**Background**
A builder of machine tools and transfer lines needs an AC servo motor for horizontal feed axes. The same motor serves as a spare on machines already in the field, so flange, shaft, plugs and signals are fixed. The buyer takes about 1,500 a year. This is a middle-priced product: cost matters, but a stopped line costs more than a motor.

**Goals**
- 1.5 kW: 7.16 N m continuous at 2,000 rpm and 8.6 A, from a 200 V class three-phase amplifier; 20 N m peak.
- Smooth running at creep feed.
- Feedback of 6,000 periods a turn, an index and three commutation signals, as differential pairs on 5 V.
- Feedback replaceable with the motor on its machine.
- 20,000 h bearing life.

**Constraints**
- Flange 180 mm square, pilot 114.3 h7, four 13.5 mm holes on a 200 mm circle for M12 screws.
- Shaft tip 58 mm past the flange face; 22 h6 over at least 50 mm; key 6 x 6 x 45 mm, flush with the tip; M8 centre thread.
- Shaft load: 686 N radial at mid-key with 343 N axial, either way.
- Receptacles MS3102A22-22P (power) and MS3102A20-29P (feedback) on top.
- At most 275 mm behind the flange face, 165 mm from axis to capped receptacles, and 21 kg. The body stays within a 200 mm square.
- Air up to 40 °C, no forced cooling, on an iron plate of 400 x 400 x 20 mm or better. Class F insulation, tested at 1,500 V to earth.
- Coolant splash outside; gearbox oil may reach the shaft at the flange.
- The axes need no holding brake.

The maker has turning, milling, grinding, sheet metal, press, winding, varnishing, painting and electronics assembly. Outside firms supply castings, forgings, extrusions, tooling, mouldings, rubber and standard components.

**Design reasoning**

## What the feed axis asks for

7.16 N m at 2,000 rpm (209 rad/s) is 1,500 W. At 8.6 A the motor must give 0.83 N m per ampere. Without a fan, all heat leaves through the motor's skin and the flange.

Bearing centres lie 150 mm apart and the radial load acts 54 mm ahead of the front one. That bearing carries 686 x 204 / 150 = 933 N, the rear one 247 N.

## Main choices

| Question | Chosen | Alternative | Why it loses |
|---|---|---|---|
| Magnets | ferrite, 70 mm stack | rare earth, about 0.7 T in the gap | a stack near 32 mm would do, but the length limit doesn't need it and the magnets cost more |
| Winding | 24 slots, full-pitch coils | 12 tooth coils | winding factor 0.87 against 1, so 15% more current for the same turns |
| Frame | finned extrusion between two end castings | sand-cast frame | cast fins 4 mm thick at a 6.5 mm pitch leave only 2.5 mm of air |
| Feedback | optical encoder on its own bearings | disc straight on the motor shaft | heat growth closes the disc's gap |

## Torque from ferrite

Eight poles work with twelve coils, one side to a slot. Each phase has four coils of 48 turns, so 192 turns. With an estimated 0.56 mWb a pole at 100 °C, the constant is 3/√2 x 4 x 192 x 0.00056 = 0.91 N m/A. Coils of 44 turns would give 0.84, enough for 7.16 N m at 8.6 A but not for friction and iron loss as well: the motor would draw about 8.8 A, and 9.25 A at worst. Back-EMF between lines at 2,000 rpm is about 110 V, well inside the supply.

The magnets are 8 mm thick under a 0.4 mm glass band, which leaves 0.58 mm of air in the 100 mm bore. Cogging repeats every 15°. The magnets therefore stand in two rows 7.5° apart, so that the rows' main cogging opposes. One rotor sheet makes both rows: half the sheets are turned over.

Two 0.95 mm wires in parallel carry 8.6 / 1.42 = 6.1 A/mm². Six coils fold their ends out over the yoke and six arch over those, with aramid paper between phases.

## Holding a steel stator in aluminium

The stack is 160.25 mm in a 160.00 mm bore. At 180 °C the frame is about 0.35 mm clear and the stator drops in. Aluminium outgrows steel by 0.0018 mm/K on this diameter, so about 0.11 mm of grip is left at 100 °C. That holds an estimated 700 N m against 20. A pin only sets the stack's angle as it goes in.

The frame is round, 174 mm, with pads at top and bottom and fins at both sides out to 180 mm. An M12 head on the 200 mm circle clears the round part by 100 − 9 − 87 = 4 mm. Fifteen fins a side fill the space out to the square. Four M8 x 220 screws clamp rear housing, frame and front bracket, with 13 mm of thread in the bracket.

## Shaft and bearings

The 6305 in front is fixed and the 6304 behind slides against a 100 N wave washer, because frame and shaft grow differently. With half the rotor's weight and 443 N axial, the front bearing sees 0.56 x 955 + 1.9 x 443 ≈ 1,380 N. With C near 22.5 kN, that gives (22.5 / 1.38)³ = 4,300 million turns, or 36,000 h at 2,000 rpm.

Bending is highest under the front bearing: 686 x 54 / 1,534 = 24 MPa. The sharpest notch under load is the circlip groove beside it, 23.9 mm across: 686 x 45.5 / 1,340 = 23 MPa. With a notch factor of 5 that makes 115 MPa, against about 250 MPa that C45 bears in rotating bending; 20 N m adds only 7 MPa of plain shear. Peak torque puts 20,000 / 11 = 1,820 N on the key, about 17 MPa on its hub side.

The lip seal's spring side faces the machine, where the oil is.

## An encoder that ignores heat

The disc runs 0.1 mm over its mask, about 200 mm behind the fixed bearing. A 70 K rise moves housing against shaft by 200 x 11e-6 x 70 = 0.15 mm, toward contact. So the encoder has its own housing and two preloaded 6802 bearings. A thin sheet spring stops it turning but yields along the axis.

Its hollow shaft sits on a 1:10 cone, drawn tight by an M4 screw. With no key, it can be set to the rotor's zero at any angle. An M5 screw in the same hole forces it off.

## Pieces and processes

At 1,500 a year, permanent moulds and stamping dies pay; small flat parts are laser or die cut.

| Piece | Material | Process and what it asks |
|---|---|---|
| Frame | 6063-T6 | extruded, sawn, bored; one section throughout |
| Front bracket, rear housing | A356 | gravity die cast; at least 1° of draft, 1.5 mm stock on machined faces |
| Pedestal | A356 | sand cast round a core |
| Rear cover | DC01, 1.21 mm | laser cut, drawn 6.3 mm |
| Stator and rotor sheets, 140 each | M400-50A, 0.5 mm | stamped |
| Liners, separators, strips | aramid paper, 0.25 mm | die cut; liners and strips folded hot |
| Slot wedges | PEI | extruded U, cut to length |
| Shaft | C45 | turned, milled, ground; hardened under the seal |
| Bearing retainer | S235 | laser cut, drilled, zinc plated |
| Balance plates | 5052-H32 | laser cut |
| Encoder housing, spacer / shaft | 6061-T6 / 303 | turned |
| Encoder spring | 301 | laser cut, bent |
| Dust ring | PBT-GF30 | moulded |
| Main and detector boards | FR4 | etched, components soldered on |
| Flat gaskets | NBR; foam under the cover | die cut |

Magnets, wire, bearings, seals, receptacles, disc, lamp, detector and screws are bought.

## Leads and plugs

Three 1.5 mm² leads run from the power receptacle through a grommet to the coils. They lie in loops inside a 26 mm pedestal, so the receptacle can be lifted off. The earth lead ends on bare frame metal under the pedestal. The encoder's harness stays in the rear housing, away from the power leads. Its plugs are rated to 105 °C; that room may reach 95 °C by estimate.

## Assembly and service

1. Weld the stator stack, line, wind, wedge and varnish it, then shrink the frame on.
2. Bond the rotor sheets, press them on the shaft, fit and band the magnets, balance.
3. Fit the rear bearing, then the front bracket with its clamped bearing. The front circlip goes in through the seal's opening.
4. Guide the rotor in, add the rear housing and tighten the long screws.
5. Fit pedestal, receptacles and encoder; hold the rotor with direct current, set the zero, and close the cover. Lip seal and key follow.

For service, the cover, one plug, two mounting screws and the centre screw free the encoder.

## Check against the brief

| Target | Verdict |
|---|---|
| 7.16 N m continuous, 40 °C, class F | to be tested; hot spot estimated at 116 °C, 127 °C with weak magnets and new seals |
| 8.6 A | to be tested; about 8.8 x 44 / 48 = 8.1 A with friction and iron loss, 9.25 x 44 / 48 = 8.5 A at worst, to be measured on a trial motor because the flux is an estimate |
| 20 N m peak | to be tested; 20 / 0.91 = 22 A, and only to about 1,450 rpm; the buyer must say whether the axes need it faster, which would take fewer turns and more current |
| Smooth creep feed | to be tested |
| Feedback signals | open: 6,000 lines, index, three commutation tracks and wires for six pairs are there, but the main board's line drivers aren't in the model yet and must be added |
| Feedback replaceable in place | met, from behind; the zero must be set again |
| 20,000 h | met for fatigue, 36,000 h; grease life at heat to be tested |
| Flange, shaft end, receptacles | met: 180 mm square, pilot 114.3 h7, four 13.5 mm holes on 200 mm; tip 58 mm out, 22 h6 runs 55 mm against 50, key 6 x 6 x 45 flush, M8; both MS3102A types on top |
| Shaft loads | met, 24 MPa of bending in the shaft; 115 MPa at the notch against about 250 |
| 275 mm behind the flange | met, 248 mm |
| 165 mm above the axis | met, 147 mm with caps |
| 200 mm square | met, 180 mm wide and 181 mm high |
| 21 kg | met, 19 kg |
| 1,500 V; splash and oil | to be tested |
| Middle price | not costed; parts, tooling and labour must be priced at 1,500 a year before release |

Ferrite buys cheaper magnets at the price of length and mass. There is no temperature sensor in the winding, so its protection rests on the amplifier's overload trip. That stays open until the buyer gives the trip's curve and it is compared with the winding's measured heating.

design.py (build123d, millimetres) builds the pieces and their assembly, and ends with product, the parts list, where each made piece names the folder of its shop programs. Its other words: bodies: what moves as one, the first standing still; joins: how the copies of a body hold; joints: a tree, each at 0 in the pose drawn; cables: drawn only; order: each copy with the way it comes from, and how far; show: about six seconds of the product at work; stands: false if it is held, hung or bolted down; mounted: what a wall, door or bench holds; carries: the load of its use; yearly: how many are made in a year; spec: the ratings, loads, sizes and flows of such a product; drives: what moves each axis; tools: tool points with their payload. Part 1 of 3:

FILE: design.py
"""Brushless AC servo motor: 1.5 kW, 7.16 N m, 2000 rpm, 8.6 A, with an optical encoder.

x runs along the shaft from the joint between frame and rear housing. Pieces that lie on the shaft's axis are built about their own z.
"""
import functools
import math

from build123d import *


# ---- Body
SIDE = 180
AXIS_Z = SIDE / 2
BOLT_R, BOLT_D, BOLT_L, BOLT_HOLE = 91.5, 8, 220, 9
BOLT_ANGLES = (60, 150, 240, 330)
COVER_ANGLES = (30, 120, 210, 300)
CAST_DRAFT, CORE_DRAFT, STOCK = 1, 2, 1.5
SPIGOT_SEAT_D, SPIGOT_PLAY, SPIGOT_L, SPIGOT_IN_R = 161, 0.04, 7, 75
O_RING_D, O_RING_CORD, O_GROOVE_D, O_GROOVE_W = 158, 2, 157.9, 2.7

# ---- Frame
FRAME_L, FRAME_R, PAD_HALF = 158, 87, 54.5
STRIP_HALF, STRIP_H = 29.5, 0.6
FINS = (0, 6.5, 13.5, 21, 29, 37, 45.3, 53.5)
FIN_TIP, FIN_TAPER, FIN_ROOT_R, FIN_FILLET = 2, 1.5, 86, 1
BOSS_SUNK = 1.6  # the two filled gaps over a bolt
RIB_DEPTH, WALL_RIBS, ROUND_RIBS, BOSS_RIBS = 0.35, (14, 1.45), (9, 1.7), (3, 1.7)  # number, pitch
VOID_FROM, VOID_WALL, BOLT_WAY_D = 28, 3.5, 10
FRAME_RAW_D, FRAME_REAR_D, RELIEF_W = 155, 157, 2
LEAD_X, LEAD_HOLE, LEAD_POCKET, LEAD_PANEL = 22, 12, 18, 3
EARTH_AT = (49, 15)  # masked from the paint

# ---- Front bracket: the 180 servo flange, pilot 114.3 h7, four holes 13.5 on a 200 circle
COLLAR, FLANGE_T, FLANGE_CORNER, FLANGE_EDGE = 2, 18, 28, 2
FACE_Z = COLLAR + FLANGE_T
MOUNT_PCD, MOUNT_HOLE = 200, 13.5
PILOT_D, PILOT_H, PILOT_IN_D, RECESS_Z = 114.3, 3.2, 100, 21
FRONT_WEB_Z, FRONT_HUB_R, RIB_T = 11, 48, 6
FRONT_BEARING, FRONT_SEAT_Z, FRONT_RELIEF_D = (25, 62, 17), 10, 55  # 6305
SEAL_D, SEAL_W, SEAL_Z, SEAL_LIP_D, SEAL_LIP_T = 40, 7, 13.7, 36, 1.5  # the front circlip goes in through the lip
RETAINER_D, RETAINER_IN_D, RETAINER_T, RETAINER_PCD, RETAINER_NIP = 90, 53, 6.35, 76, 0.3
RETAINER_ANGLES, RETAINER_HOLE, RETAINER_PLAY = (45, 135, 225, 315), 5.5, 0.5  # it lies in a recess of the hub and is screwed down from inside

# ---- Rear housing and cover
REAR_L, REAR_R, REAR_PAD_HALF, REAR_FILLET, REAR_EDGE = 62, 85, 53, 4, 1.5
NOTCH_DEPTH, NOTCH_FROM, NOTCH_BLEND, SPOT_D, SPOT_DEPTH = 14, 35.5, 3, 14, 1
SEAT_HALF, SEAT_H = 22, 1  # the low plate under the encoder receptacle
CHAMBER_R, WALL_FRONT_Z, WALL_BACK_Z = 78, -1, -8
REAR_BEARING, REAR_BEARING_X, REAR_HUB_R, REAR_HUB_Z, REAR_WAY_D = (20, 52, 15), 2, 33, 17.5, 24  # 6304
WAVE_OD, WAVE_ID, WAVE_T, WAVE_HIGH = 51.6, 43.5, 0.6, 2.4
MOUNT_RING_R, MOUNT_RING_W, MOUNT_RING_Z = 51, 10, -14
COVER_T, COVER_RIM_R, COVER_FLAT_R, COVER_RISE, COVER_BEND, COVER_SLOPE = 1.21, 83.8, 80, 6.3, 2.5, 70
COVER_EAR_R, COVER_HOLE = 6, 5.5
REBATE_R, REBATE_DEPTH, COVER_GASKET_R, COVER_GASKET_T = 82.5, 1.35, (79.2, 82.4), 2  # the cover seats on metal and squeezes the self-adhesive foam ring by a third
SQUEEZE = 0.2  # of a rubber gasket's thickness

# ---- Pedestal and receptacles: MIL-DTL-5015 box mount, shell sizes 22 and 20
POWER_X, SIGNAL_X, GASKET_T = 26.5, -41.5, 1.5
PEDESTAL_FOOT, PEDESTAL_FOOT_X, PEDESTAL_TOP, PEDESTAL_H, PEDESTAL_SKIRT, PEDESTAL_CORNER = (57, 53), 30, 42, 26, 5, 2.5
PEDESTAL_WALL, PEDESTAL_NECK_Z, PEDESTAL_WAY_D, LUG_W, LUG_Y, LUG_T = 4, 17, 33, 10, 12.5, 9
GAP = GASKET_T * (1 - SQUEEZE)
FOOT_TO = 17.5  # the lugs stand on the frame as far out as this, and so set the gasket's squeeze
POWER = dict(flange=41.3, holes=31.75, barrel=34.9, back=31, pin=3.6, cap=37.4, shoulder=2.5)
SIGNAL = dict(flange=38.1, holes=29.4, barrel=31.75, back=27, pin=1.6, cap=34.6, shoulder=0.5)
SIGNAL_WAY_D = 29
SHELL_FLANGE_T, SHELL_FRONT, SHELL_BACK, SHELL_WALL, CUP_L, PIN_L = 2.5, 19, 8, 2.5, 4, 12
GRIP = 0.04  # of an insert in its shell, a contact in its insert and a plug in its socket
CAP_CONE, CAP_TIP, CAP_EDGE, CAP_STRETCH = 5.5, 2, 4.5, 0.025
POWER_PINS = ((-5, -5), (5, -5), (5, 5), (-5, 5))  # A, B, C and earth
SIGNAL_PINS = tuple((r * math.cos(math.tau * k / n), r * math.sin(math.tau * k / n)) for r, n in ((8.6, 11), (4.4, 5), (0, 1)) for k in range(n))
LABEL, LABEL_AT = (39, 7.5, 0.1), (-31, 80)
RATING_PLATE, RATING_X = (74, 54, 0.4), 101

# ---- Stator: 24 slots, 12 full-pitch coils in two planes
SHEET_T, SHEETS, STACK_X = 0.5, 140, 52
STACK_L = SHEET_T * SHEETS
STATOR_D, STATOR_SHRINK, STATOR_BORE = 160, 0.25, 100
SLOTS, TOOTH_W, SLOT_TOP, SLOT_ROUND_AT, SLOT_MOUTH = 24, 5, 51.5, 62.5, 2.5
SLOT_PITCH = 360 / SLOTS
WELD_GROOVES, WELD_GROOVE_R, WELD_GROOVE_AT = range(15, 360, 60), 2, 79
# A pin at the mouth of the seat runs in a notch of its own, and so clocks the stack while this is still free to turn; it carries no torque
STATOR_PIN, STATOR_PIN_HEAD, STATOR_PIN_SUNK, STATOR_PIN_SEAT_D, STATOR_NOTCH = (3, 10), (5.2, 1.8), 2.2, 5.5, (3.8, 2.8)
STATOR_PIN_AT = (STACK_X + STACK_L - SHEET_T, 0)
# The liner runs up to the tooth tips, and the legs of the U-shaped wedge lap inside it
LINER_T, LINER_CUFF, WEDGE_T, WEDGE_BEND, WEDGE_LAP, VARNISH = 0.25, 3, 0.5, 0.5, 3, 0.02
LINER_TOP = SLOT_TOP + VARNISH
COIL_TOP = LINER_TOP + WEDGE_T + VARNISH
COIL_STEP = COIL_TOP + WEDGE_BEND + WEDGE_LAP  # the coil fills the liner beyond the wedge's legs
COIL_INSET = LINER_T + 2 * VARNISH
COIL_HALF = 1.5 * SLOT_PITCH
HEAD_FROM, HEAD_TO, HEAD_BACK_R, HEAD_IN_R, HEAD_OUT_R, ARCH_FROM = 4, 21, 56, 68.5, 76, 19
SEPARATOR_R, SEPARATOR_IN_R = 71.6, 53
STRIP_ARC, STRIP_FLAT, STRIP_BEND, STRIP_LEG, STRIP_TONGUE = 12, 0.3, 3, 11, 3  # the phase strip

# ---- Rotor: 8 poles in two staggered rows
POLES, STAGGER, CORE_R, CORE_BORE, CORE_PRESS = 8, 7.5, 41, 35, 0.03
NIB_W, NIB_H, LIGHTENING_R, LIGHTENING_D, TAB_W, TAB_H = 3.2, 1.2, 29, 10, 5.9, 2.5
MAGNET_T, MAGNET_EDGE, MAGNET_HALF, MAGNET_CROWN, BAND_T = 8, 3.2, 20, 7, 0.4
MAGNET_L = 34.5  # within 0.1; each row has half of the stack, which is 70 within 0.25
BALANCE_D, BALANCE_T, BALANCE_PLAY = 94, 4.76, 0.2
CORE_SHIM = (35, 45, 1)  # chosen from 0.3 to 1.7 so that the circlip just enters its groove

# ---- Shaft: end 22 h6 with a 6 x 6 key to DIN 6885 in an open keyway
SHAFT_D, SHAFT_OUT, KEY_W, KEY_L, KEYWAY_DEPTH, KEYWAY_W, KEY_TURN = 22, 58, 6, 45, 3.5, 5.98, 180  # keyway P9
SHAFT_TIP_X = FRAME_L + FACE_Z + SHAFT_OUT
KEY_X = SHAFT_TIP_X - KEY_L / 2
CENTRE_D, CENTRE_TAP = 12.2, (8, 19, 25)  # tapped centre DIN 332-2 M8, which draws a hub on and retains it
SEAL_END_X, COLLAR_D, COLLAR_L, FRONT_SHOULDER_D, REAR_SHOULDER_D, CORE_SEAT_X = 181, 41, 5, 32, 27, 41
CORE_PILOT_D, CORE_PRESS_X = 34.9, 48.5  # the core slides over the circlip's groove before the press begins
NECK_D, STUB_D, STUB_X, STUB_L, STUB_TAPER = 18, 10, -9, 20, 1 / 10  # the encoder's cone
JOURNAL_PRESS, TAB_GROOVE_W, TAB_GROOVE_DEPTH = 0.01, 6, 3
FRONT_BEARING_X = FRAME_L + FRONT_SEAT_Z - FRONT_BEARING[2]
COLLAR_X = STACK_X + STACK_L + BALANCE_T
# DIN 471: thickness, lug, ring width, plier hole, lug width, groove, gap
CIRCLIPS = {35: (1.5, 5.6, 3.9, 2.5, 5, 33, 5), 25: (1.2, 4.4, 3, 2, 4, 23.9, 4.2), 20: (1.2, 4, 2.6, 2, 4, 19, 3.6), 15: (1, 3.6, 2.2, 1.7, 3.4, 14.3, 3.3)}
CLIP_PLAY = 0.1
BALL_SHARE = 0.15  # a bearing ball's radius, of the difference between outside and bore

# ---- Encoder: z runs rearward from the housing's front face, and the optics lie toward +x
SPRING_T, SPRING_IN_R, SPRING_OUT_R, SPRING_RISE, SPRING_BEND, SPRING_SCREW_R, SPRING_SET = 0.46, 32, 41, 6, 2, 19, 3
SPRING_LEGS = ((0, 16, 29, 15), (90, 20, 41.5, 56.5))  # each pair: angle, width, radius where it leaves the ring, radius of the toe
SPRING_TOE, SPRING_HOLE, SPRING_SLOT = 2, 3.2, 4.5
ENCODER_X, ENCODER_TURN = MOUNT_RING_Z - SPRING_T, -90
ENCODER_D, ENCODER_HUB_D, ENCODER_PLATE_Z, ENCODER_DECK_Z, ENCODER_RIM_H = 88, 48, 16, 21, 1
# Two 6802 stand 12 apart, back to back: a wave washer pushes their outer rings apart with 26 N, against the shaft's shoulder and its circlip
ENCODER_BEARING, ENCODER_BEARING_Z, ENCODER_LIP_D = (15, 24, 5), 2, 21.5
PRELOAD_WASHER, SPACER, CLIP_SHIM = (23.6, 19.6, 0.25, 1.5), (21.3, 23.9, 5.5), (15, 17.5, 0.5)  # the shim keeps the circlip's lugs off the outer ring
BOND = 0.03  # play for the retaining compound
SPACER_Z = ENCODER_BEARING_Z + ENCODER_BEARING[2] + PRELOAD_WASHER[3]
ENCODER_SEAT_Z = SPACER_Z + SPACER[2] + ENCODER_BEARING[2]
HUB_NOSE_Z, HUB_SHOULDER_D, HUB_FLANGE_D, HUB_FLANGE_Z, HUB_END_Z = -2.5, 17.5, 28, 22, 28
HUB_THREAD, SETTING_R, SETTING_D, SETTING_DEPTH = 5, 5.6, 2, 3  # an M5 screw forces the hub off its cone; a pin key turns it to the rotor's zero
DISC_D, DISC_BORE, DISC_T, DISC_Z, TRACK_R = 58, 16, 1.1, 25.2, 24
DISC_SHIM = (16, 22, 0.5)  # chosen from 0.2 to 0.8 so that the disc runs 0.1 over the mask
LAMP_D, LAMP_H, LAMP_RIM, LAMP_TAB, LAMP_TAB_ANGLE = 4.7, 5.2, (5.4, 0.5), (4, 1.15), 45  # TO-46 can with a lens; the tab's reach and width
DETECTOR, MASK_T, BOARD_T = (8, 6, 2), 0.5, 1.6
RING_D, RING_WALL, RING_H, RING_DRAFT, RING_SCREW_R, RING_BOSS_D, RING_ANGLES = 84, 1.8, 14, 0.6, 37.8, 6.6, (90, 210, 330)
GATE_FLAT = 0.5  # keeps the gate's vestige off the housing's pilot
LAMP_ARM_W, LAMP_TUBE_D, LAMP_TUBE_Z, LAMP_SEAT_Z, LAMP_PITCH, LAMP_NOTCH_W = 11, 8.6, 7, 11.5, 2.54, 1.7
MAIN_BOARD_Z, MAIN_BOARD_HOLE = ENCODER_DECK_Z + RING_H, 16
# The detector board swings about a dowel to bring the mask's slits in line with the disc's; both its screws stand outside the disc
SUB_BOARD_R, SUB_BOARD_SPAN, SUB_SCREW_R, SUB_SCREW_ANGLES, SUB_SCREW_HOLE = (17, 39.5), (-21, 68), 34.5, (-13, 60), 2.6
DOWEL, DOWEL_AT, DOWEL_PRESS, DOWEL_PLAY = (3, 6), (35, 0), 0.01, 0.05
LINK_WAYS, LINK_ANGLE, LINK_LOW_R, LINK_HIGH_R, LINK_NOTCH, LINK_SOCKET = 14, 32, 35.6, 24.1, (31, 18), (4.5, 16, 6.2)
HARNESS_WAYS, HARNESS_SOCKET, HARNESS_SOCKET_R, PLUG_PROUD = 15, (5.4, 17, 4.7), 37, 2

COARSE = {2: 0.4, 3: 0.5, 4: 0.7, 5: 0.8, 8: 1.25}
BASE = (Align.CENTER, Align.CENTER, Align.MIN)
HANG = (Align.CENTER, Align.CENTER, Align.MAX)
DRILL_POINT = 0.3  # of the diameter, at 118 degrees
# thread, thread depth, drilled depth
COVER_TAP, SHELL_TAP, STUB_TAP, SPRING_TAP, RETAINER_TAP = (5, 11, 14), (3, 6.5, 8), (4, 8, 11), (3, 7, 9), (5, 12, 15)


# ---- Helpers
def polar(r, angle):
    return r * math.cos(math.radians(angle)), r * math.sin(math.radians(angle))


def tan(angle):
    return math.tan(math.radians(angle))


def half_section(points):
    """A face through (r, z) points, to be revolved about z."""
    return Face(Wire.make_polygon([(r, 0, z) for r, z in points]))


def top_plane(height):
    """The top of a piece that lies on the axis; its x and y are the product's."""
    return Plane(origin=(0, height, 0), x_dir=(0, 0, 1), z_dir=(0, 1, 0))


def blind_thread(d, thread, drilled):
    """The room of a tapped blind hole that goes down from z = 0."""
    core = (d - COARSE[d]) / 2
    return Solid.revolve(half_section([(0, 0), (d / 2, 0), (d / 2, -thread), (core, -thread), (core, -drilled), (0, -drilled - 2 * core * DRILL_POINT)]), 360, Axis.Z)


def strip_run(start, heading, thickness, path):
    """Places along the middle of a bent strip, x ahead: at its start, then halfway through and at the end of each step. A step is a length, or a bend to the left: (angle, inside radius)."""
    places = [Pos(*start) * Rot(0, 0, heading)]
    for step in path:
        for _ in range(2):
            if isinstance(step, tuple):
                r = math.copysign(step[1] + thickness / 2, step[0])
                places.append(places[-1] * Pos(0, r) * Rot(0, 0, step[0] / 2) * Pos(0, -r))
            else:
                places.append(places[-1] * Pos(step / 2, 0))
    return places


def strip_section(start, heading, thickness, path):
    left, right = ([(place * Pos(0, way * thickness / 2)).position for place in strip_run(start, heading, thickness, path)] for way in (1, -1))
    edges = [Edge.make_three_point_arc(*side[2 * k:2 * k + 3]) if isinstance(step, tuple) else Edge.make_line(side[2 * k], side[2 * k + 2]) for side in (left, right) for k, step in enumerate(path)]
    face = Face(Wire([*edges, Edge.make_line(left[0], right[0]), Edge.make_line(left[-1], right[-1])]))
    return face if face.normal_at().Z > 0 else -face


def spigot_line(way):
    """(r, z) from the root of a spigot over its O-ring groove to its end; way: +1 or -1 along z."""
    r, groove, land = (SPIGOT_SEAT_D - SPIGOT_PLAY) / 2, O_GROOVE_D / 2, (SPIGOT_L - O_GROOVE_W) / 2
    line = [(r, 0), (r, land), (groove, land), (groove, land + O_GROOVE_W), (r, land + O_GROOVE_W), (r, SPIGOT_L - 0.8), (r - 0.8, SPIGOT_L)]
    return [(radius, way * z) for radius, z in line]


def cross_outline(half, pad_half, r, inside, outside):
    """A round body with four pads."""
    with BuildSketch(mode=Mode.PRIVATE) as outline:
        Circle(r)
        Rectangle(2 * half, 2 * pad_half)
        Rectangle(2 * pad_half, 2 * half)
        fillet([v for v in outline.vertices() if math.hypot(v.X, v.Y) < r + 0.1], inside)
        if outside:
            fillet([v for v in outline.vertices() if max(abs(v.X), abs(v.Y)) > half - 0.1], outside)
    return outline.sketch.face()


# ---- Frame
def ribs(count, pitch, place):
    """What a row of fine, rounded ribs takes off a face; place(along, up) gives a point over that face."""
    start, step, level = -count * pitch / 2 + pitch / 4, pitch / 2, -RIB_DEPTH / 2 - 0.05
    wave = [Edge.make_three_point_arc(place(start + k * step, level), place(start + (k + 0.5) * step, level - (-1) ** k * RIB_DEPTH / 2), place(start + (k + 1) * step, level)) for k in range(2 * count - 1)]
    back = [place(-start, level), place(-start + 0.5, 0.2), place(0, 0.6), place(start - 0.5, 0.2), place(start, level)]
    face = Face(Wire([*wave, *(Edge.make_line(p, q) for p, q in zip(back, back[1:]))]))
    return face if face.normal_at().Z > 0 else -face


@functools.cache
def frame_section():
    half = SIDE / 2
    reach = half - FIN_TIP / 2
    with BuildSketch(mode=Mode.PRIVATE) as section:
        Circle(FRAME_R)
        Rectangle(SIDE, 2 * FINS[-1], mode=Mode.SUBTRACT)
        Circle(FIN_ROOT_R)
        Rectangle(2 * PAD_HALF, SIDE - 2 * STRIP_H)
        Rectangle(2 * STRIP_HALF, SIDE)
        root = FIN_TIP / 2 + reach / 3 * tan(FIN_TAPER)
        for side in (1, -1):
            for y in sorted({way * f for f in FINS for way in (1, -1)}):
                Polygon((side * reach * 2 / 3, y - side * root), (side * reach, y - side * FIN_TIP / 2), (side * reach, y + side * FIN_TIP / 2), (side * reach * 2 / 3, y + side * root), align=None)
                with Locations((side * reach, y)):
                    Circle(FIN_TIP / 2)
        with PolarLocations(0, 2):
            with Locations((half - BOSS_SUNK, -FINS[-1])):
                Rectangle(half / 3, FINS[-1] - FINS[-3], align=(Align.MAX, Align.MIN))
        fillet([v for v in section.vertices() if abs(math.hypot(v.X, v.Y) - FIN_ROOT_R) < 0.01 and abs(v.Y) < FINS[-1] and abs(v.Y) > 0.1], FIN_FILLET)
        fillet([v for v in section.vertices() if abs(abs(v.X) - PAD_HALF) < 0.01 and abs(v.Y) > half - 1], 0.8)
        wall_middle = (math.sqrt(FRAME_R**2 - PAD_HALF**2) + half - 2 * STRIP_H) / 2
        for a in (1, -1):
            for b in (1, -1):
                add(ribs(*WALL_RIBS, lambda along, up: (a * (PAD_HALF + up), b * (wall_middle + along))), mode=Mode.SUBTRACT)
                add(ribs(*ROUND_RIBS, lambda along, up: polar(FRAME_R + up, math.degrees(math.atan2(b, a) + (along + a * b * 0.5) / FRAME_R))), mode=Mode.SUBTRACT)
            for middle in (sum(FINS[-3:-1]) / 2, sum(FINS[-2:]) / 2):
                add(ribs(*BOSS_RIBS, lambda along, up: (a * (half - BOSS_SUNK + up), -a * (middle + along))), mode=Mode.SUBTRACT)
        with BuildSketch(mode=Mode.PRIVATE) as voids:  # the upper and lower bolts run through two of these
            Rectangle(2 * (PAD_HALF - VOID_WALL), SIDE - 2 * (STRIP_H + VOID_WALL))
            Rectangle(2 * VOID_FROM, SIDE, mode=Mode.SUBTRACT)
            Circle(FIN_ROOT_R - 0.5, mode=Mode.SUBTRACT)
            fillet(voids.vertices(), 1.5)
        add(voids.sketch, mode=Mode.SUBTRACT)
        with Locations(*[polar(BOLT_R, a) for a in BOLT_ANGLES[1::2]]):
            Circle(BOLT_WAY_D / 2, mode=Mode.SUBTRACT)
        Circle(FRAME_RAW_D / 2, mode=Mode.SUBTRACT)
    return section.sketch.face()


SEAT_R = SPIGOT_SEAT_D / 2
FRAME_BORE = [(SEAT_R + 0.6, 0), (SEAT_R, 1.2), (SEAT_R, SPIGOT_L + 1), (FRAME_REAR_D / 2, SPIGOT_L + 3), (FRAME_REAR_D / 2, STACK_X), (SEAT_R, STACK_X), (SEAT_R, STACK_X + RELIEF_W),
              (STATOR_D / 2, STACK_X + RELIEF_W), (STATOR_D / 2, STACK_X + STACK_L + 1), (SEAT_R, STACK_X + STACK_L + 3), (SEAT_R, FRAME_L - 1.2), (SEAT_R + 0.6, FRAME_L)]
LEAD_FLOOR = FRAME_REAR_D / 2 + LEAD_PANEL - 0.2
FRAME_TAPS = [(POWER_X, LUG_Y), (POWER_X, -LUG_Y), EARTH_AT]


def make_frame():
    with BuildPart() as frame:
        extrude(frame_section(), amount=FRAME_L, dir=(0, 0, 1))
        revolve(half_section([(0, 0), *FRAME_BORE, (0, FRAME_L)]), Axis.Z, mode=Mode.SUBTRACT)
        with Locations(top_plane(SIDE / 2)):
            with Locations((LEAD_X, 0)):
                Cylinder(LEAD_POCKET / 2, SIDE / 2 - LEAD_FLOOR, align=HANG, mode=Mode.SUBTRACT)
                Cylinder(LEAD_HOLE / 2, SIDE / 4, align=HANG, mode=Mode.SUBTRACT)
            with Locations(*FRAME_TAPS):
                Cylinder(2, SIDE / 4, align=HANG, mode=Mode.SUBTRACT)  # M4
            with Locations(STATOR_PIN_AT):
                CounterBoreHole(STATOR_PIN[0] / 2, STATOR_PIN_SEAT_D / 2, STATOR_PIN_SUNK, SIDE / 4)
    return frame.part


# ---- Front bracket; z = 0 is the joint with the frame
FRONT_HUB_Z = FRONT_SEAT_Z - FRONT_BEARING[2] + RETAINER_NIP
RETAINER_SEAT_R = (RETAINER_D + RETAINER_PLAY) / 2
FRONT_INSIDE = [(RETAINER_SEAT_R + 0.5, -SPIGOT_L - STOCK), (RETAINER_SEAT_R, 0.5 - SPIGOT_L - STOCK), (RETAINER_SEAT_R, FRONT_HUB_Z),
                (FRONT_BEARING[1] / 2 + 0.8, FRONT_HUB_Z), (FRONT_BEARING[1] / 2, FRONT_HUB_Z + 0.8), (FRONT_BEARING[1] / 2, FRONT_SEAT_Z), (FRONT_RELIEF_D / 2, FRONT_SEAT_Z),
                (FRONT_RELIEF_D / 2, SEAL_Z - SEAL_LIP_T), (SEAL_LIP_D / 2, SEAL_Z - SEAL_LIP_T), (SEAL_LIP_D / 2, SEAL_Z)]
FRONT_RECESS = [(PILOT_IN_D / 2 + 0.4, FACE_Z + PILOT_H), (PILOT_IN_D / 2, FACE_Z + PILOT_H - 0.4), (PILOT_IN_D / 2, RECESS_Z), (SEAL_D / 2 + 0.3, RECESS_Z), (SEAL_D / 2, RECESS_Z - 0.8), (SEAL_D / 2, SEAL_Z)]
FRONT_PILOT = [(PILOT_D / 2 - 0.5, FACE_Z + PILOT_H), (PILOT_D / 2, FACE_Z + PILOT_H - 0.5), (PILOT_D / 2, FACE_Z)]


@functools.cache
def front_casting():
    top, low = FACE_Z + STOCK, -SPIGOT_L - STOCK
    lean = (FRONT_WEB_Z - low) * tan(CORE_DRAFT)
    with BuildPart(mode=Mode.PRIVATE) as casting:
        with BuildSketch(Plane.XY.offset(top)):
            RectangleRounded(SIDE, SIDE, FLANGE_CORNER)
        extrude(amount=COLLAR - top, taper=CAST_DRAFT)
        fillet(casting.edges().group_by(Axis.Z)[0], FLANGE_EDGE)
        extrude(cross_outline(SIDE / 2, PAD_HALF + 1.5, FRAME_R + 1, 2, 0).moved(Pos(0, 0, top)), amount=top + STOCK, dir=(0, 0, -1), taper=CAST_DRAFT)
        revolve(half_section([(0, 0), (SEAT_R + STOCK + 0.3, 0), (SEAT_R + STOCK, low), (0, low)]), Axis.Z)
        revolve(half_section([(0, top), (PILOT_D / 2 + STOCK + 0.2, top), (PILOT_D / 2 + STOCK, top + PILOT_H), (PILOT_IN_D / 2 - STOCK, top + PILOT_H),
                              (PILOT_IN_D / 2 - STOCK - 0.2, RECESS_Z + STOCK), (0, RECESS_Z + STOCK)]), Axis.Z)
        with BuildPart(mode=Mode.PRIVATE) as dish:  # four pockets between ribs
            revolve(half_section([(FRONT_HUB_R, low), (SPIGOT_IN_R, low), (SPIGOT_IN_R - lean, FRONT_WEB_Z), (FRONT_HUB_R + lean, FRONT_WEB_Z)]), Axis.Z)
            fillet(dish.edges().group_by(Axis.Z)[-1], 3)
            for plane in (Plane.XZ, Plane.YZ):
                with BuildSketch(plane):
                    Polygon((-RIB_T / 2, 1), (RIB_T / 2, 1), (RIB_T / 2 + lean, top), (-RIB_T / 2 - lean, top), align=None)
                extrude(amount=SIDE / 2, both=True, mode=Mode.SUBTRACT)
        add(dish.part, mode=Mode.SUBTRACT)
        bore = FRONT_BEARING[1] / 2 - STOCK
        revolve(half_section([(0, low), (bore, low), (bore - lean, FRONT_SEAT_Z - STOCK - 2), (bore - lean - 2, FRONT_SEAT_Z - STOCK), (0, FRONT_SEAT_Z - STOCK)]), Axis.Z, mode=Mode.SUBTRACT)
    return casting.part


def make_front_bracket():
    far, inner = SIDE, (FRONT_HUB_R + SPIGOT_IN_R) / 2
    with BuildPart() as bracket:
        add(front_casting())
        revolve(half_section([(far, 0), *spigot_line(-1), (inner, -SPIGOT_L), (inner, -SPIGOT_L - 2 * STOCK), (FRONT_INSIDE[0][0], -SPIGOT_L - 2 * STOCK), *FRONT_INSIDE, *FRONT_RECESS[::-1], *FRONT_PILOT, (far, FACE_Z),
                              (far, 2 * FACE_Z), (far + 1, 2 * FACE_Z), (far + 1, 2 * FACE_Z + 1), (0, 2 * FACE_Z + 1), (0, -FACE_Z), (far, -FACE_Z)]), Axis.Z, mode=Mode.SUBTRACT)
        with PolarLocations(MOUNT_PCD / 2, 4, 45):
            Hole(MOUNT_HOLE / 2)
        with Locations(*[polar(BOLT_R, a) for a in BOLT_ANGLES]):
            Hole(BOLT_D / 2)  # M8
        with Locations(*[Location((*polar(RETAINER_PCD / 2, a), FRONT_HUB_Z), (180, 0, 0)) for a in RETAINER_ANGLES]):
            add(blind_thread(*RETAINER_TAP), mode=Mode.SUBTRACT)
    return bracket.part


def make_bearing_retainer():
    with BuildPart() as retainer:
        with BuildSketch():
            Circle(RETAINER_D / 2)
            Circle(RETAINER_IN_D / 2, mode=Mode.SUBTRACT)
            with Locations(*[polar(RETAINER_PCD / 2, a) for a in RETAINER_ANGLES]):
                Circle(RETAINER_HOLE / 2, mode=Mode.SUBTRACT)
        extrude(amount=RETAINER_T)
    return retainer.part


# ---- Rear housing; z = 0 is the joint with the frame
REAR_FLOOR_Z = REAR_BEARING_X - WAVE_HIGH
REAR_BORE = [(REAR_BEARING[1] / 2 + 0.8, REAR_HUB_Z), (REAR_BEARING[1] / 2 + 0.01, REAR_HUB_Z - 0.8), (REAR_BEARING[1] / 2 + 0.01, REAR_FLOOR_Z), (REAR_WAY_D / 2, REAR_FLOOR_Z), (REAR_WAY_D / 2, WALL_BACK_Z - 1)]
BOLT_SEAT_Z = NOTCH_DEPTH - REAR_L + SPOT_DEPTH
SIGNAL_SEAT = SIDE / 2 + SEAT_H


def shell_holes(shell, x):
    return [(x + a * shell["holes"] / 2, b * shell["holes"] / 2) for a, b in ((1, 1), (-1, 1), (-1, -1), (1, -1))]


@functools.cache
def rear_casting():
    top, back, high = STOCK, -REAR_L - STOCK, REAR_HUB_Z + STOCK
    slope, notch_z = tan(CORE_DRAFT), NOTCH_DEPTH - REAR_L
    with BuildPart(mode=Mode.PRIVATE) as casting:
        extrude(cross_outline(SIDE / 2, REAR_PAD_HALF, REAR_R, REAR_FILLET, REAR_EDGE).moved(Pos(0, 0, top)), amount=top - back, dir=(0, 0, -1), taper=CAST_DRAFT)
        with BuildSketch(Plane.XY.offset(top)):
            with Locations((0, REAR_R - 5)):
                Rectangle(2 * SEAT_HALF + 1, SIGNAL_SEAT + 2 - (REAR_R - 5), align=(Align.CENTER, Align.MIN))
        extrude(amount=back - top, taper=CAST_DRAFT)
        with BuildPart(mode=Mode.PRIVATE) as notches:
            with BuildSketch(Plane.XY.offset(notch_z)):
                with PolarLocations(0, 4):
                    with Locations((NOTCH_FROM + 0.3, SIDE / 3)):
                        Rectangle(SIDE / 7, SIDE / 4, align=(Align.MIN, Align.MIN))
            extrude(amount=back - notch_z, taper=-CAST_DRAFT)
            revolve(half_section([(0, top), (REAR_R, top), (REAR_R - (top - back) * tan(CAST_DRAFT), back), (0, back)]), Axis.Z, mode=Mode.SUBTRACT)
            upright = [e for e in notches.edges() if e.bounding_box().size.Z > NOTCH_DEPTH]
            fillet([e for e in upright if math.hypot(e.center().X, e.center().Y) < REAR_R and min(abs(e.center().X), abs(e.center().Y)) < NOTCH_FROM + 1], NOTCH_BLEND)
        add(notches.part, mode=Mode.SUBTRACT)
        revolve(half_section([(0, 0), (SEAT_R + STOCK + 0.3, 0), (SEAT_R + STOCK, SPIGOT_L + STOCK), (REAR_HUB_R + 0.4, SPIGOT_L + STOCK), (REAR_HUB_R, high), (0, high)]), Axis.Z)
        with BuildPart(mode=Mode.PRIVATE) as dish:  # four pockets between ribs
            revolve(half_section([(REAR_HUB_R + 0.4, SPIGOT_L + STOCK), (SPIGOT_IN_R, SPIGOT_L + STOCK), (SPIGOT_IN_R - 0.4, WALL_FRONT_Z), (REAR_HUB_R + 0.8, WALL_FRONT_Z)]), Axis.Z)
            fillet(dish.edges().group_by(Axis.Z)[0], 3)
            for plane in (Plane.XZ, Plane.YZ):
                with BuildSketch(plane):
                    Polygon((-RIB_T / 2 - 0.4, WALL_BACK_Z / 2), (RIB_T / 2 + 0.4, WALL_BACK_Z / 2), (RIB_T / 2, SPIGOT_L - 2), (-RIB_T / 2, SPIGOT_L - 2), align=None)
                extrude(amount=SIDE / 2, both=True, mode=Mode.SUBTRACT)
        add(dish.part, mode=Mode.SUBTRACT)
        bore = REAR_BEARING[1] / 2 - STOCK
        revolve(half_section([(0, high), (bore, high), (bore - 0.7, REAR_FLOOR_Z + STOCK + 2), (bore - 2.7, REAR_FLOOR_Z + STOCK), (0, REAR_FLOOR_Z + STOCK)]), Axis.Z, mode=Mode.SUBTRACT)
        with BuildPart(mode=Mode.PRIVATE) as chamber:  # the encoder's room, with the ring that carries it
            inner, outer = MOUNT_RING_R - MOUNT_RING_W / 2, MOUNT_RING_R + MOUNT_RING_W / 2
            revolve(half_section([(0, back), (CHAMBER_R, back), (CHAMBER_R - (WALL_BACK_Z - back) * slope, WALL_BACK_Z), (outer + 0.3, WALL_BACK_Z), (outer, MOUNT_RING_Z - STOCK),
                                  (inner, MOUNT_RING_Z - STOCK), (inner - 0.3, WALL_BACK_Z), (0, WALL_BACK_Z)]), Axis.Z)
            fillet(chamber.edges().filter_by(GeomType.CIRCLE).group_by(Axis.Z)[-1], 3)
        add(chamber.part, mode=Mode.SUBTRACT)
    return casting.part


def make_rear_housing():
    far, inner = SIDE, (REAR_HUB_R + SPIGOT_IN_R) / 2
    with BuildPart() as housing:
        add(rear_casting())
        revolve(half_section([(far, 0), *spigot_line(1), (inner, SPIGOT_L), (inner, REAR_HUB_Z), *REAR_BORE, (0, REAR_BORE[-1][1]), (0, REAR_L), (far, REAR_L)]), Axis.Z, mode=Mode.SUBTRACT)
        with Locations((0, 0, -REAR_L)):
            Cylinder(far, 2 * STOCK, align=HANG, mode=Mode.SUBTRACT)
            Cylinder(REBATE_R, REBATE_DEPTH, align=BASE, mode=Mode.SUBTRACT)
        with Locations((0, 0, MOUNT_RING_Z)):
            Cylinder(MOUNT_RING_R + MOUNT_RING_W, 2 * STOCK, align=HANG, mode=Mode.SUBTRACT)
        with Locations(top_plane(SIGNAL_SEAT)):
            Box(2 * SIDE, SIDE, 2 * STOCK, align=BASE, mode=Mode.SUBTRACT)
            with Locations((SIGNAL_X, 0)):
                Cylinder(SIGNAL_WAY_D / 2, SIDE / 6, align=HANG, mode=Mode.SUBTRACT)
            with Locations(*shell_holes(SIGNAL, SIGNAL_X)):
                add(blind_thread(*SHELL_TAP), mode=Mode.SUBTRACT)
        with Locations(*[(*polar(BOLT_R, a), BOLT_SEAT_Z) for a in BOLT_ANGLES]):
            Hole(BOLT_HOLE / 2)
            Cylinder(SPOT_D / 2, REAR_L, align=HANG, mode=Mode.SUBTRACT)
        with Locations(*[Location((*polar(BOLT_R, a), -REAR_L), (180, 0, 0)) for a in COVER_ANGLES]):
            add(blind_thread(*COVER_TAP), mode=Mode.SUBTRACT)
        with Locations(*[(*polar(MOUNT_RING_R, a), MOUNT_RING_Z) for a in (0, 180)]):
            Cylinder(2, SPIGOT_L - MOUNT_RING_Z, align=BASE, mode=Mode.SUBTRACT)  # M4
    return housing.part


def cover_outline():
    """The cover's rim and ears, seen from behind."""
    with BuildSketch(mode=Mode.PRIVATE) as outline:
        Circle(COVER_RIM_R)
        for angle in COVER_ANGLES:
            with Locations(Rot(0, 0, 180 - angle) * Pos(BOLT_R - COVER_EAR_R, 0)):
                SlotCenterToCenter(2 * COVER_EAR_R, 2 * COVER_EAR_R)
        fillet([v for v in outline.vertices() if abs(math.hypot(v.X, v.Y) - COVER_RIM_R) < 0.01], 3)
    return outline.sketch.face()


def cover_side(lift, edge, far):
    """The half section under the cover's inner (lift 0) or over its outer (lift = thickness) face, out to radius edge, closed at z = far."""
    low, high, a = COVER_BEND + COVER_T - lift, COVER_BEND + lift, math.radians(COVER_SLOPE)
    crown = COVER_RISE + lift
    straight = (COVER_RISE - (low + high) * (1 - math.cos(a))) / math.sin(a)
    foot = (COVER_FLAT_R - low * math.sin(a), lift + low * (1 - math.cos(a)))
    brow = (foot[0] - straight * math.cos(a), foot[1] + straight * math.sin(a))
    with BuildSketch(Plane.XZ, mode=Mode.PRIVATE) as side:
        with BuildLine():
            Polyline((0, crown), (0, far), (edge, far), (edge, lift), (COVER_FLAT_R, lift))
            TangentArc((COVER_FLAT_R, lift), foot, tangent=(-1, 0))
            Line(foot, brow)
            arc = TangentArc(brow, (brow[0] - high * math.sin(a), crown), tangent=(-math.cos(a), math.sin(a)))
            Line(arc @ 1, (0, crown))
        make_face()
    return side.sketch.face()


COVER_HOLES = [polar(BOLT_R, 180 - a) for a in COVER_ANGLES]


def make_rear_cover():
    with BuildPart() as cover:
        extrude(cover_outline(), amount=2 * COVER_RISE, dir=(0, 0, 1))
        revolve(cover_side(0, SIDE, -1), Axis.Z, mode=Mode.SUBTRACT)
        revolve(cover_side(COVER_T, SIDE, 3 * COVER_RISE), Axis.Z, mode=Mode.SUBTRACT)
        with Locations(*COVER_HOLES):
            Hole(COVER_HOLE / 2)
    return cover.part


def make_cover_gasket():
    with BuildPart() as gasket:
        with BuildSketch():
            Circle(COVER_GASKET_R[1])
            Circle(COVER_GASKET_R[0], mode=Mode.SUBTRACT)
        extrude(amount=COVER_GASKET_T)
    return gasket.part


# ---- Pedestal; its origin lies under the receptacle's centre
FOOT_SHIFT = PEDESTAL_FOOT_X - POWER_X
ROOM = (PEDESTAL_FOOT[0] - 2 * PEDESTAL_WALL, PEDESTAL_FOOT[1] - 2 * PEDESTAL_WALL)
ROOM_CORNER = 9


def pedestal_outside(below, above):
    lean = 2 * tan(CAST_DRAFT + 0.5)
    with BuildPart(mode=Mode.PRIVATE) as outside:
        for z, x, (length, width) in ((-below, FOOT_SHIFT, [s + lean * below for s in PEDESTAL_FOOT]), (PEDESTAL_SKIRT, FOOT_SHIFT, [s - lean * PEDESTAL_SKIRT for s in PEDESTAL_FOOT]),
                                      (PEDESTAL_H, 0, (PEDESTAL_TOP, PEDESTAL_TOP)), (PEDESTAL_H + above, 0, (PEDESTAL_TOP - lean * above,) * 2))[:4 if above else 3]:
            with BuildSketch(Plane.XY.offset(z)):
                with Locations((x, 0)):
                    RectangleRounded(length, width, PEDESTAL_CORNER)
        loft(ruled=True)
    return outside.part


def lug_outline():
    """The two lugs that the pedestal is screwed down by."""
    with BuildSketch(mode=Mode.PRIVATE) as lugs:
        with PolarLocations(LUG_Y + ROOM[1] / 4, 2, 90):
            SlotCenterToCenter(ROOM[1] / 2, LUG_W)
    return lugs.sketch


def pedestal_room(below):
    with BuildPart(mode=Mode.PRIVATE) as room:
        for z in (-below, PEDESTAL_SKIRT):
            with BuildSketch(Plane.XY.offset(z)):
                with Locations((FOOT_SHIFT, 0)):
                    RectangleRounded(*ROOM, ROOM_CORNER)
        with BuildSketch(Plane.XY.offset(PEDESTAL_NECK_Z)):
            RectangleRounded(PEDESTAL_WAY_D + 1, PEDESTAL_WAY_D + 1, PEDESTAL_WAY_D / 2 - 1)
        loft(ruled=True)
        with BuildSketch(Plane.XY.offset(LUG_T)):
            add(lug_outline())
        extrude(amount=-LUG_T - GAP - STOCK, mode=Mode.SUBTRACT)
    return room.part


def make_pedestal():
    with BuildPart() as pedestal:
        add(pedestal_outside(0, 0))
        add(pedestal_room(1), mode=Mode.SUBTRACT)
        with BuildSketch():
            add(lug_outline())
            Rectangle(2 * LUG_W, 2 * FOOT_TO, mode=Mode.INTERSECT)
        extrude(amount=-GAP)
        with Locations((0, 0, PEDESTAL_H)):
            Cylinder(PEDESTAL_WAY_D / 2, PEDESTAL_H - PEDESTAL_NECK_Z, align=HANG, mode=Mode.SUBTRACT)
            with Locations(*shell_holes(POWER, 0)):
                add(blind_thread(*SHELL_TAP), mode=Mode.SUBTRACT)
        with Locations((0, LUG_Y), (0, -LUG_Y)):
            Cylinder(2.25, 2 * LUG_T, mode=Mode.SUBTRACT)
    return pedestal.part


def make_pedestal_gasket():
    with BuildPart() as gasket:
        with BuildSketch():
            with Locations((FOOT_SHIFT, 0)):
                RectangleRounded(PEDESTAL_FOOT[0] - 1, PEDESTAL_FOOT[1] - 1, PEDESTAL_CORNER)
                RectangleRounded(*ROOM, ROOM_CORNER, mode=Mode.SUBTRACT)
            with Locations((0, ROOM[1] / 2 - 1), (0, 1 - ROOM[1] / 2)):  # two tongues place it against the outer ends of the feet
                RectangleRounded(LUG_W, ROOM[1] - 2 * FOOT_TO - 2.4, 1)
        extrude(amount=GASKET_T)
    return gasket.part


def shell_gasket(shell):
    with BuildPart() as gasket:
        with BuildSketch():
            RectangleRounded(shell["flange"] + 1, shell["flange"] + 1, 2)
            Circle(shell["back"] / 2 + 0.5, mode=Mode.SUBTRACT)
            with Locations(*shell_holes(shell, 0)):
                Circle(1.6, mode=Mode.SUBTRACT)
        extrude(amount=GASKET_T)
    return gasket.part


def make_power_gasket():
    return shell_gasket(POWER)


def make_signal_gasket():
    return shell_gasket(SIGNAL)


# ---- Stator; a slot lies along +x
def slot_half_width(u, inset):
    return u * tan(SLOT_PITCH / 2) - (TOOTH_W / 2 + inset) / math.cos(math.radians(SLOT_PITCH / 2))


def slot_round(inset):
    return SLOT_ROUND_AT * math.sin(math.radians(SLOT_PITCH / 2)) - TOOTH_W / 2 - inset


def slot_face(inset, top):
    """A slot between parallel teeth, from top out to its round bottom, drawn in by inset."""
    du, dv = polar(slot_round(inset), 90 + SLOT_PITCH / 2)
    a, b, c, d = (top, -slot_half_width(top, inset)), (SLOT_ROUND_AT + du, -dv), (SLOT_ROUND_AT + du, dv), (top, slot_half_width(top, inset))
    return Face(Wire([Edge.make_line(a, b), Edge.make_three_point_arc(b, (SLOT_ROUND_AT + slot_round(inset), 0), c), Edge.make_line(c, d), Edge.make_line(d, a)]))


def stator_notch():
    width, depth = STATOR_NOTCH
    with BuildSketch(mode=Mode.PRIVATE) as notch:
        with Locations((0, STATOR_D / 2 - depth)):
            RectangleRounded(width, depth + 1, 0.5, align=(Align.CENTER, Align.MIN))
    return notch.sketch.face()


def make_stator_lamination():
    with BuildPart() as lamination:
        with BuildSketch():
            Circle((STATOR_D + STATOR_SHRINK) / 2)
            with PolarLocations(0, SLOTS, SLOT_PITCH / 2):
                add(slot_face(0, SLOT_TOP), mode=Mode.SUBTRACT)
            with PolarLocations(SLOT_TOP - 1, SLOTS, SLOT_PITCH / 2):
                Rectangle(4, SLOT_MOUTH, mode=Mode.SUBTRACT)
            Circle(STATOR_BORE / 2, mode=Mode.SUBTRACT)
            with Locations(*[polar(WELD_GROOVE_AT, a) for a in WELD_GROOVES]):
                Circle(WELD_GROOVE_R, mode=Mode.SUBTRACT)
            add(stator_notch(), mode=Mode.SUBTRACT)
        extrude(amount=SHEET_T)
    return lamination.part


LINER_L = STACK_L + 2 * LINER_CUFF


def make_slot_liner():
    with BuildPart() as liner:
        with BuildSketch():
            add(slot_face(VARNISH, LINER_TOP))
            add(slot_face(VARNISH + LINER_T, SLOT_TOP), mode=Mode.SUBTRACT)
        extrude(amount=LINER_L)
    return liner.part


WEDGE_FOLD = 90 - SLOT_PITCH / 2
WEDGE_CROWN = 2 * (slot_half_width(LINER_TOP, COIL_INSET) - (WEDGE_BEND + WEDGE_T) * tan(WEDGE_FOLD / 2))
WEDGE_PATH = [WEDGE_CROWN / 2, (-WEDGE_FOLD, WEDGE_BEND), WEDGE_LAP]


def make_slot_wedge():
    with BuildPart() as wedge:
        extrude(strip_section((LINER_TOP + WEDGE_T / 2, 0), 90, WEDGE_T, WEDGE_PATH), amount=LINER_L)
        mirror(about=Plane.XZ)
    return wedge.part


def coil_side(z=0):
    return slot_face(COIL_INSET, COIL_STEP).moved(Pos(0, 0, z) * Rot(0, 0, COIL_HALF))


def coil_crown():
    """The turns that lie between the wedge's legs."""
    with BuildSketch(mode=Mode.PRIVATE) as crown:
        add(slot_face(COIL_INSET + WEDGE_T + VARNISH, COIL_TOP))
        fillet(crown.vertices().group_by(Axis.X)[0], WEDGE_BEND)
    return crown.sketch.face().moved(Rot(0, 0, COIL_HALF))


def make_inner_coil():
    """The ends arch over the outer coils."""
    top, tooth = STACK_L / 2 + ARCH_FROM, COIL_HALF - SLOT_PITCH / 2
    over_tooth = Axis((0, 0, top), (*polar(1, tooth), 0))
    with BuildPart() as coil:
        extrude(coil_side(), amount=top, dir=(0, 0, 1))
        revolve(coil_side(top), over_tooth, 90)
        revolve(coil_side(top).rotate(over_tooth, 90), -Axis.Z, tooth)
        extrude(coil_crown(), amount=LINER_L / 2, dir=(0, 0, 1))
        with Locations((0, 0, LINER_L / 2)):  # the ends are pressed back from the bore
            Cylinder(HEAD_BACK_R, STACK_L, align=BASE, mode=Mode.SUBTRACT)
        mirror(about=Plane.XZ)
        mirror(about=Plane.XY)
    return coil.part


def make_outer_coil():
    """The ends fold out over the yoke."""
    flare = -0.1
    with BuildPart() as coil:
        with BuildSketch(Plane.XY.offset(STACK_L / 2 + HEAD_FROM)) as plan:
            Circle(HEAD_OUT_R)
            Circle(HEAD_IN_R, mode=Mode.SUBTRACT)
            Polygon((0, 0), polar(SIDE, -COIL_HALF), polar(SIDE, COIL_HALF), align=None, mode=Mode.INTERSECT)
            with PolarLocations(0, 2, -COIL_HALF, 4 * COIL_HALF):
                Polygon(*[(u, way * slot_half_width(u, flare)) for u, way in ((COIL_STEP, -1), (SIDE / 2, -1), (SIDE / 2, 1), (COIL_STEP, 1))], align=None)
            Circle(HEAD_OUT_R, mode=Mode.INTERSECT)
            fillet([v for v in plan.vertices() if math.hypot(v.X, v.Y) > HEAD_OUT_R - 0.01 and abs(v.Y) > polar(HEAD_OUT_R, COIL_HALF + 2)[1]], 10)
            fillet([v for v in plan.vertices() if abs(math.hypot(v.X, v.Y) - HEAD_IN_R) < 0.01 and abs(v.Y) > 1], 2)
        extrude(amount=HEAD_TO - HEAD_FROM)
        fillet(coil.edges().group_by(Axis.Z)[-1], 2)
        for side, length in ((coil_side(), STACK_L / 2 + HEAD_FROM + 1), (coil_crown(), LINER_L / 2)):
            extrude([side, side.mirror(Plane.XZ)], amount=length, dir=(0, 0, 1))
        mirror(about=Plane.XY)
    return coil.part


def make_phase_separator():
    with BuildPart() as separator:
        with BuildSketch() as flat:
            Circle(SEPARATOR_R)
            with BuildSketch(mode=Mode.PRIVATE) as windows:  # the inner coils' sides pass through these
                with PolarLocations(0, 6):
                    Polygon((0, 0), polar(SIDE, -SLOT_PITCH), polar(SIDE, SLOT_PITCH), align=None)
                Circle(HEAD_IN_R, mode=Mode.INTERSECT)
            add(windows.sketch, mode=Mode.SUBTRACT)
            Circle(SEPARATOR_IN_R, mode=Mode.SUBTRACT)
            fillet([v for v in flat.vertices() if math.hypot(v.X, v.Y) < SEPARATOR_R - 1 and abs(v.Y) > 1], 2)
        extrude(amount=LINER_T)
    return separator.part


STRIP_R = HEAD_IN_R - VARNISH - LINER_T
STRIP_PATH = [(STRIP_ARC, STRIP_R), STRIP_FLAT, (90 + SLOT_PITCH - STRIP_ARC, STRIP_BEND), STRIP_LEG]


def make_phase_strip():
    """Lines an outer coil's head where two inner coils pass it. It stands on the core over the liners' cuffs, and its tongue rises through the separator."""
    with BuildPart() as strip:
        for path, height in ((STRIP_PATH, HEAD_TO), (STRIP_PATH[:1], HEAD_TO + STRIP_TONGUE)):
            extrude(strip_section((STRIP_R + LINER_T / 2, 0), 90, LINER_T, path), amount=height)
        mirror(about=Plane.XZ)
    return strip.part


# ---- Rotor
def make_rotor_lamination():
    """The nibs stand half the stagger off the tab, so that sheets which are turned over carry the second row."""
    with BuildPart() as lamination:
        with BuildSketch():
            Circle(CORE_R)
            with PolarLocations(CORE_R, POLES, (360 / POLES + STAGGER) / 2):
                RectangleRounded(2 * NIB_H, NIB_W, 0.4)
            with PolarLocations(LIGHTENING_R, POLES, 180 / POLES):
                Circle(LIGHTENING_D / 2, mode=Mode.SUBTRACT)
            Circle(CORE_BORE / 2, mode=Mode.SUBTRACT)
            with Locations((CORE_BORE / 2, 0)):
                RectangleRounded(2 * TAB_H, TAB_W, 0.5)
        extrude(amount=SHEET_T)
    return lamination.part


def make_balance_plate():
    with BuildPart() as plate:
        with BuildSketch():
            Circle(BALANCE_D / 2)
            Circle((CORE_BORE + BALANCE_PLAY) / 2, mode=Mode.SUBTRACT)
            with Locations((CORE_BORE / 2, 0)):
                RectangleRounded(2 * TAB_H, TAB_W - BALANCE_PLAY, 0.5)
        extrude(amount=BALANCE_T)
    return plate.part


def make_magnet():
    inner, crown = CORE_R + VARNISH, CORE_R + MAGNET_T
    with BuildPart() as magnet:
        with BuildSketch():
            with BuildLine():
                ThreePointArc(polar(inner, -MAGNET_HALF), (inner, 0), polar(inner, MAGNET_HALF))
                ThreePointArc(polar(crown, -MAGNET_CROWN), (crown, 0), polar(crown, MAGNET_CROWN))
                for way in (1, -1):
                    edge = polar(CORE_R + MAGNET_EDGE, way * MAGNET_HALF)
                    TangentArc(polar(crown, way * MAGNET_CROWN), edge, tangent=polar(1, way * (MAGNET_CROWN + 90)))
                    Line(edge, polar(inner, way * MAGNET_HALF))
            make_face()
        extrude(amount=MAGNET_L)
    return magnet.part

def make_magnet_band():
    with BuildPart() as band:
        Cylinder(CORE_R + MAGNET_T + VARNISH + BAND_T, STACK_L, align=BASE)
        Hole(CORE_R + MAGNET_T + VARNISH)
    return band.part


def stub_r(x):
    return (STUB_D - (STUB_X - x) * STUB_TAPER) / 2


TAIL_X = STUB_X - STUB_L
STUB = [(stub_r(TAIL_X) - 0.5, TAIL_X), (stub_r(TAIL_X + 0.5), TAIL_X + 0.5), (stub_r(STUB_X), STUB_X)]
# diameter, from x, to x, lead-in
SHAFT_REAR = [(NECK_D, STUB_X, REAR_BEARING_X - 4, 0.5), (REAR_BEARING[0] + JOURNAL_PRESS, REAR_BEARING_X - 4, REAR_BEARING_X + REAR_BEARING[2], 0.6),
              (REAR_SHOULDER_D, REAR_BEARING_X + REAR_BEARING[2], CORE_SEAT_X, 0.5), (CORE_PILOT_D, CORE_SEAT_X, CORE_PRESS_X, 1),
              (CORE_BORE + CORE_PRESS, CORE_PRESS_X, COLLAR_X, 0.06), (COLLAR_D, COLLAR_X, COLLAR_X + COLLAR_L / 2, 0.4)]
SHAFT_FRONT = [(SHAFT_D, SHAFT_TIP_X, SEAL_END_X, 1), (FRONT_BEARING[0] + JOURNAL_PRESS, SEAL_END_X, FRONT_BEARING_X, 0.8), (FRONT_SHOULDER_D, FRONT_BEARING_X, COLLAR_X + COLLAR_L, 0.5),
               (COLLAR_D, COLLAR_X + COLLAR_L, COLLAR_X + COLLAR_L / 2, 0.4)]
CORE_SHIM_X = STACK_X - BALANCE_T - CORE_SHIM[2]
# bore of the bearing or core, x of the groove's rear flank
SHAFT_GROOVES = [(FRONT_BEARING[0], FRONT_BEARING_X + FRONT_BEARING[2]), (REAR_BEARING[0], REAR_BEARING_X - CIRCLIPS[20][0] - CLIP_PLAY),
                 (CORE_BORE, CORE_SHIM_X - CIRCLIPS[CORE_BORE][0])]


def stepped(steps):
    """(r, z) along a row of shaft steps, each with its lead-in."""
    return [p for d, a, b, lead in steps for p in ((d / 2 - lead, a), (d / 2, a + math.copysign(lead, b - a)), (d / 2, b))]


def groove_section(bore, z):
    thick, floor = CIRCLIPS[bore][0] + CLIP_PLAY, CIRCLIPS[bore][5] / 2
    return half_section([(floor, z), (bore / 2 + 1, z), (bore / 2 + 1, z + thick), (floor, z + thick)])


def make_shaft():
    with BuildPart() as shaft:
        revolve(half_section([(0, TAIL_X), *STUB, *stepped(SHAFT_REAR)[:-1], *stepped(SHAFT_FRONT)[-2::-1], (CENTRE_D / 2, SHAFT_TIP_X), (0, SHAFT_TIP_X - CENTRE_D / 2 / tan(30))]), Axis.Z)
        for bore, x in SHAFT_GROOVES:
            revolve(groove_section(bore, x), Axis.Z, mode=Mode.SUBTRACT)
        with BuildSketch(Plane.YZ.offset(SHAFT_D / 2 - KEYWAY_DEPTH)):
            with Locations((0, SHAFT_TIP_X)):
                SlotOverall(2 * KEY_L, KEYWAY_W, rotation=90)
        extrude(amount=KEY_W, mode=Mode.SUBTRACT)
        with BuildSketch(Plane.YZ.offset(CORE_BORE / 2 - TAB_GROOVE_DEPTH)):
            with Locations((0, (CORE_SEAT_X + COLLAR_X) / 2)):
                SlotCenterToCenter(COLLAR_X - CORE_SEAT_X, TAB_GROOVE_W, rotation=90)
        extrude(amount=COLLAR_D / 2, mode=Mode.SUBTRACT)
        with Locations((0, 0, SHAFT_TIP_X)):
            add(blind_thread(*CENTRE_TAP), mode=Mode.SUBTRACT)
        with Locations(Location((0, 0, TAIL_X), (180, 0, 0))):
            add(blind_thread(*STUB_TAP), mode=Mode.SUBTRACT)
    return shaft.part


# ---- Encoder
ENCODER_OUTSIDE = [(ENCODER_HUB_D / 2 - 0.5, 0), (ENCODER_HUB_D / 2, 0.5), (ENCODER_HUB_D / 2, ENCODER_PLATE_Z), (ENCODER_D / 2 - 0.4, ENCODER_PLATE_Z), (ENCODER_D / 2, ENCODER_PLATE_Z + 0.4), (ENCODER_D / 2, ENCODER_DECK_Z + ENCODER_RIM_H)]
ENCODER_BORE = [(ENCODER_BEARING[1] / 2 + 0.5, 0), ((ENCODER_BEARING[1] + BOND) / 2, 0.5), ((ENCODER_BEARING[1] + BOND) / 2, ENCODER_SEAT_Z), (ENCODER_LIP_D / 2, ENCODER_SEAT_Z), (ENCODER_LIP_D / 2, ENCODER_DECK_Z)]
ENCODER_DECK = [(RING_D / 2 + 0.4, ENCODER_DECK_Z + ENCODER_RIM_H), (RING_D / 2 + 0.1, ENCODER_DECK_Z + ENCODER_RIM_H - 0.3), (RING_D / 2 + 0.1, ENCODER_DECK_Z)]
SPRING_SCREWS = [(SPRING_SCREW_R, 0), (-SPRING_SCREW_R, 0)]
RING_SCREWS = [polar(RING_SCREW_R, a) for a in RING_ANGLES]
SUB_SCREWS = [polar(SUB_SCREW_R, a) for a in SUB_SCREW_ANGLES]


def make_encoder_housing():
    with BuildPart() as housing:
        revolve(half_section([*ENCODER_OUTSIDE, *ENCODER_DECK, *ENCODER_BORE[::-1]]), Axis.Z)
        with Locations(*[Location(p, (180, 0, 0)) for p in SPRING_SCREWS]):
            add(blind_thread(*SPRING_TAP), mode=Mode.SUBTRACT)
        with Locations(*RING_SCREWS):
            Hole(1.5)  # M3
        with Locations(*SUB_SCREWS):
            Hole(1)  # M2
        with Locations(DOWEL_AT):
            Hole((DOWEL[0] - DOWEL_PRESS) / 2)
    return housing.part


def make_bearing_spacer():
    bore, outside, length = SPACER
    with BuildPart() as spacer:
        Cylinder(outside / 2, length, align=BASE)
        chamfer(spacer.edges().filter_by(GeomType.CIRCLE), 0.3)
        Hole(bore / 2)
    return spacer.part


HUB_OUTSIDE = [(ENCODER_BEARING[0] - BOND, HUB_NOSE_Z, ENCODER_SEAT_Z, 0.5), (HUB_SHOULDER_D, ENCODER_SEAT_Z, HUB_FLANGE_Z, 0.2), (HUB_FLANGE_D, HUB_FLANGE_Z, DISC_Z - DISC_SHIM[2], 0.3)]
HUB_PILOT = [(DISC_BORE - 0.1, HUB_END_Z, DISC_Z - DISC_SHIM[2], 0.4)]
HUB_FLOOR_Z = ENCODER_X - TAIL_X + 1
HUB_BORE = [(stub_r(ENCODER_X - HUB_NOSE_Z) + 0.5, HUB_NOSE_Z), *((stub_r(ENCODER_X - z), z) for z in (HUB_NOSE_Z + 0.5, HUB_FLOOR_Z)), (HUB_THREAD / 2, HUB_FLOOR_Z)]
HUB_GROOVE_Z = ENCODER_BEARING_Z - CLIP_SHIM[2] - CIRCLIPS[15][0]
SETTING_HOLES = [(way * SETTING_R, 0, HUB_END_Z) for way in (1, -1)]


def make_encoder_shaft():
    """Its cone seats on the motor's at any angle, and the central screw draws it tight."""
    with BuildPart() as hub:
        revolve(half_section([*stepped(HUB_OUTSIDE), *stepped(HUB_PILOT)[::-1], (HUB_THREAD / 2, HUB_END_Z), *HUB_BORE[::-1]]), Axis.Z)
        revolve(groove_section(ENCODER_BEARING[0], HUB_GROOVE_Z), Axis.Z, mode=Mode.SUBTRACT)
        with Locations(*SETTING_HOLES):
            Hole(SETTING_D / 2, SETTING_DEPTH)
    return hub.part


SPRING_LEG = SPRING_RISE - 2 * SPRING_BEND - SPRING_T  # the flat between a leg's two bends


def spring_plan(ends):
    """The spring's ring, with each pair of legs running to that radius."""
    with BuildSketch(mode=Mode.PRIVATE) as plan:
        Circle(SPRING_OUT_R)
        Circle(SPRING_IN_R, mode=Mode.SUBTRACT)
        middle = (SPRING_IN_R + SPRING_OUT_R) / 2
        for (angle, width, _, _), end in zip(SPRING_LEGS, ends):
            with PolarLocations((middle + end) / 2, 2, angle):
                Rectangle(abs(middle - end), width)
        fillet([v for v in plan.vertices() if min(abs(v.X), abs(v.Y)) > 1 and min(abs(math.hypot(v.X, v.Y) - r) for r in (SPRING_IN_R, SPRING_OUT_R)) < 0.01], 1.2)
    return plan.sketch
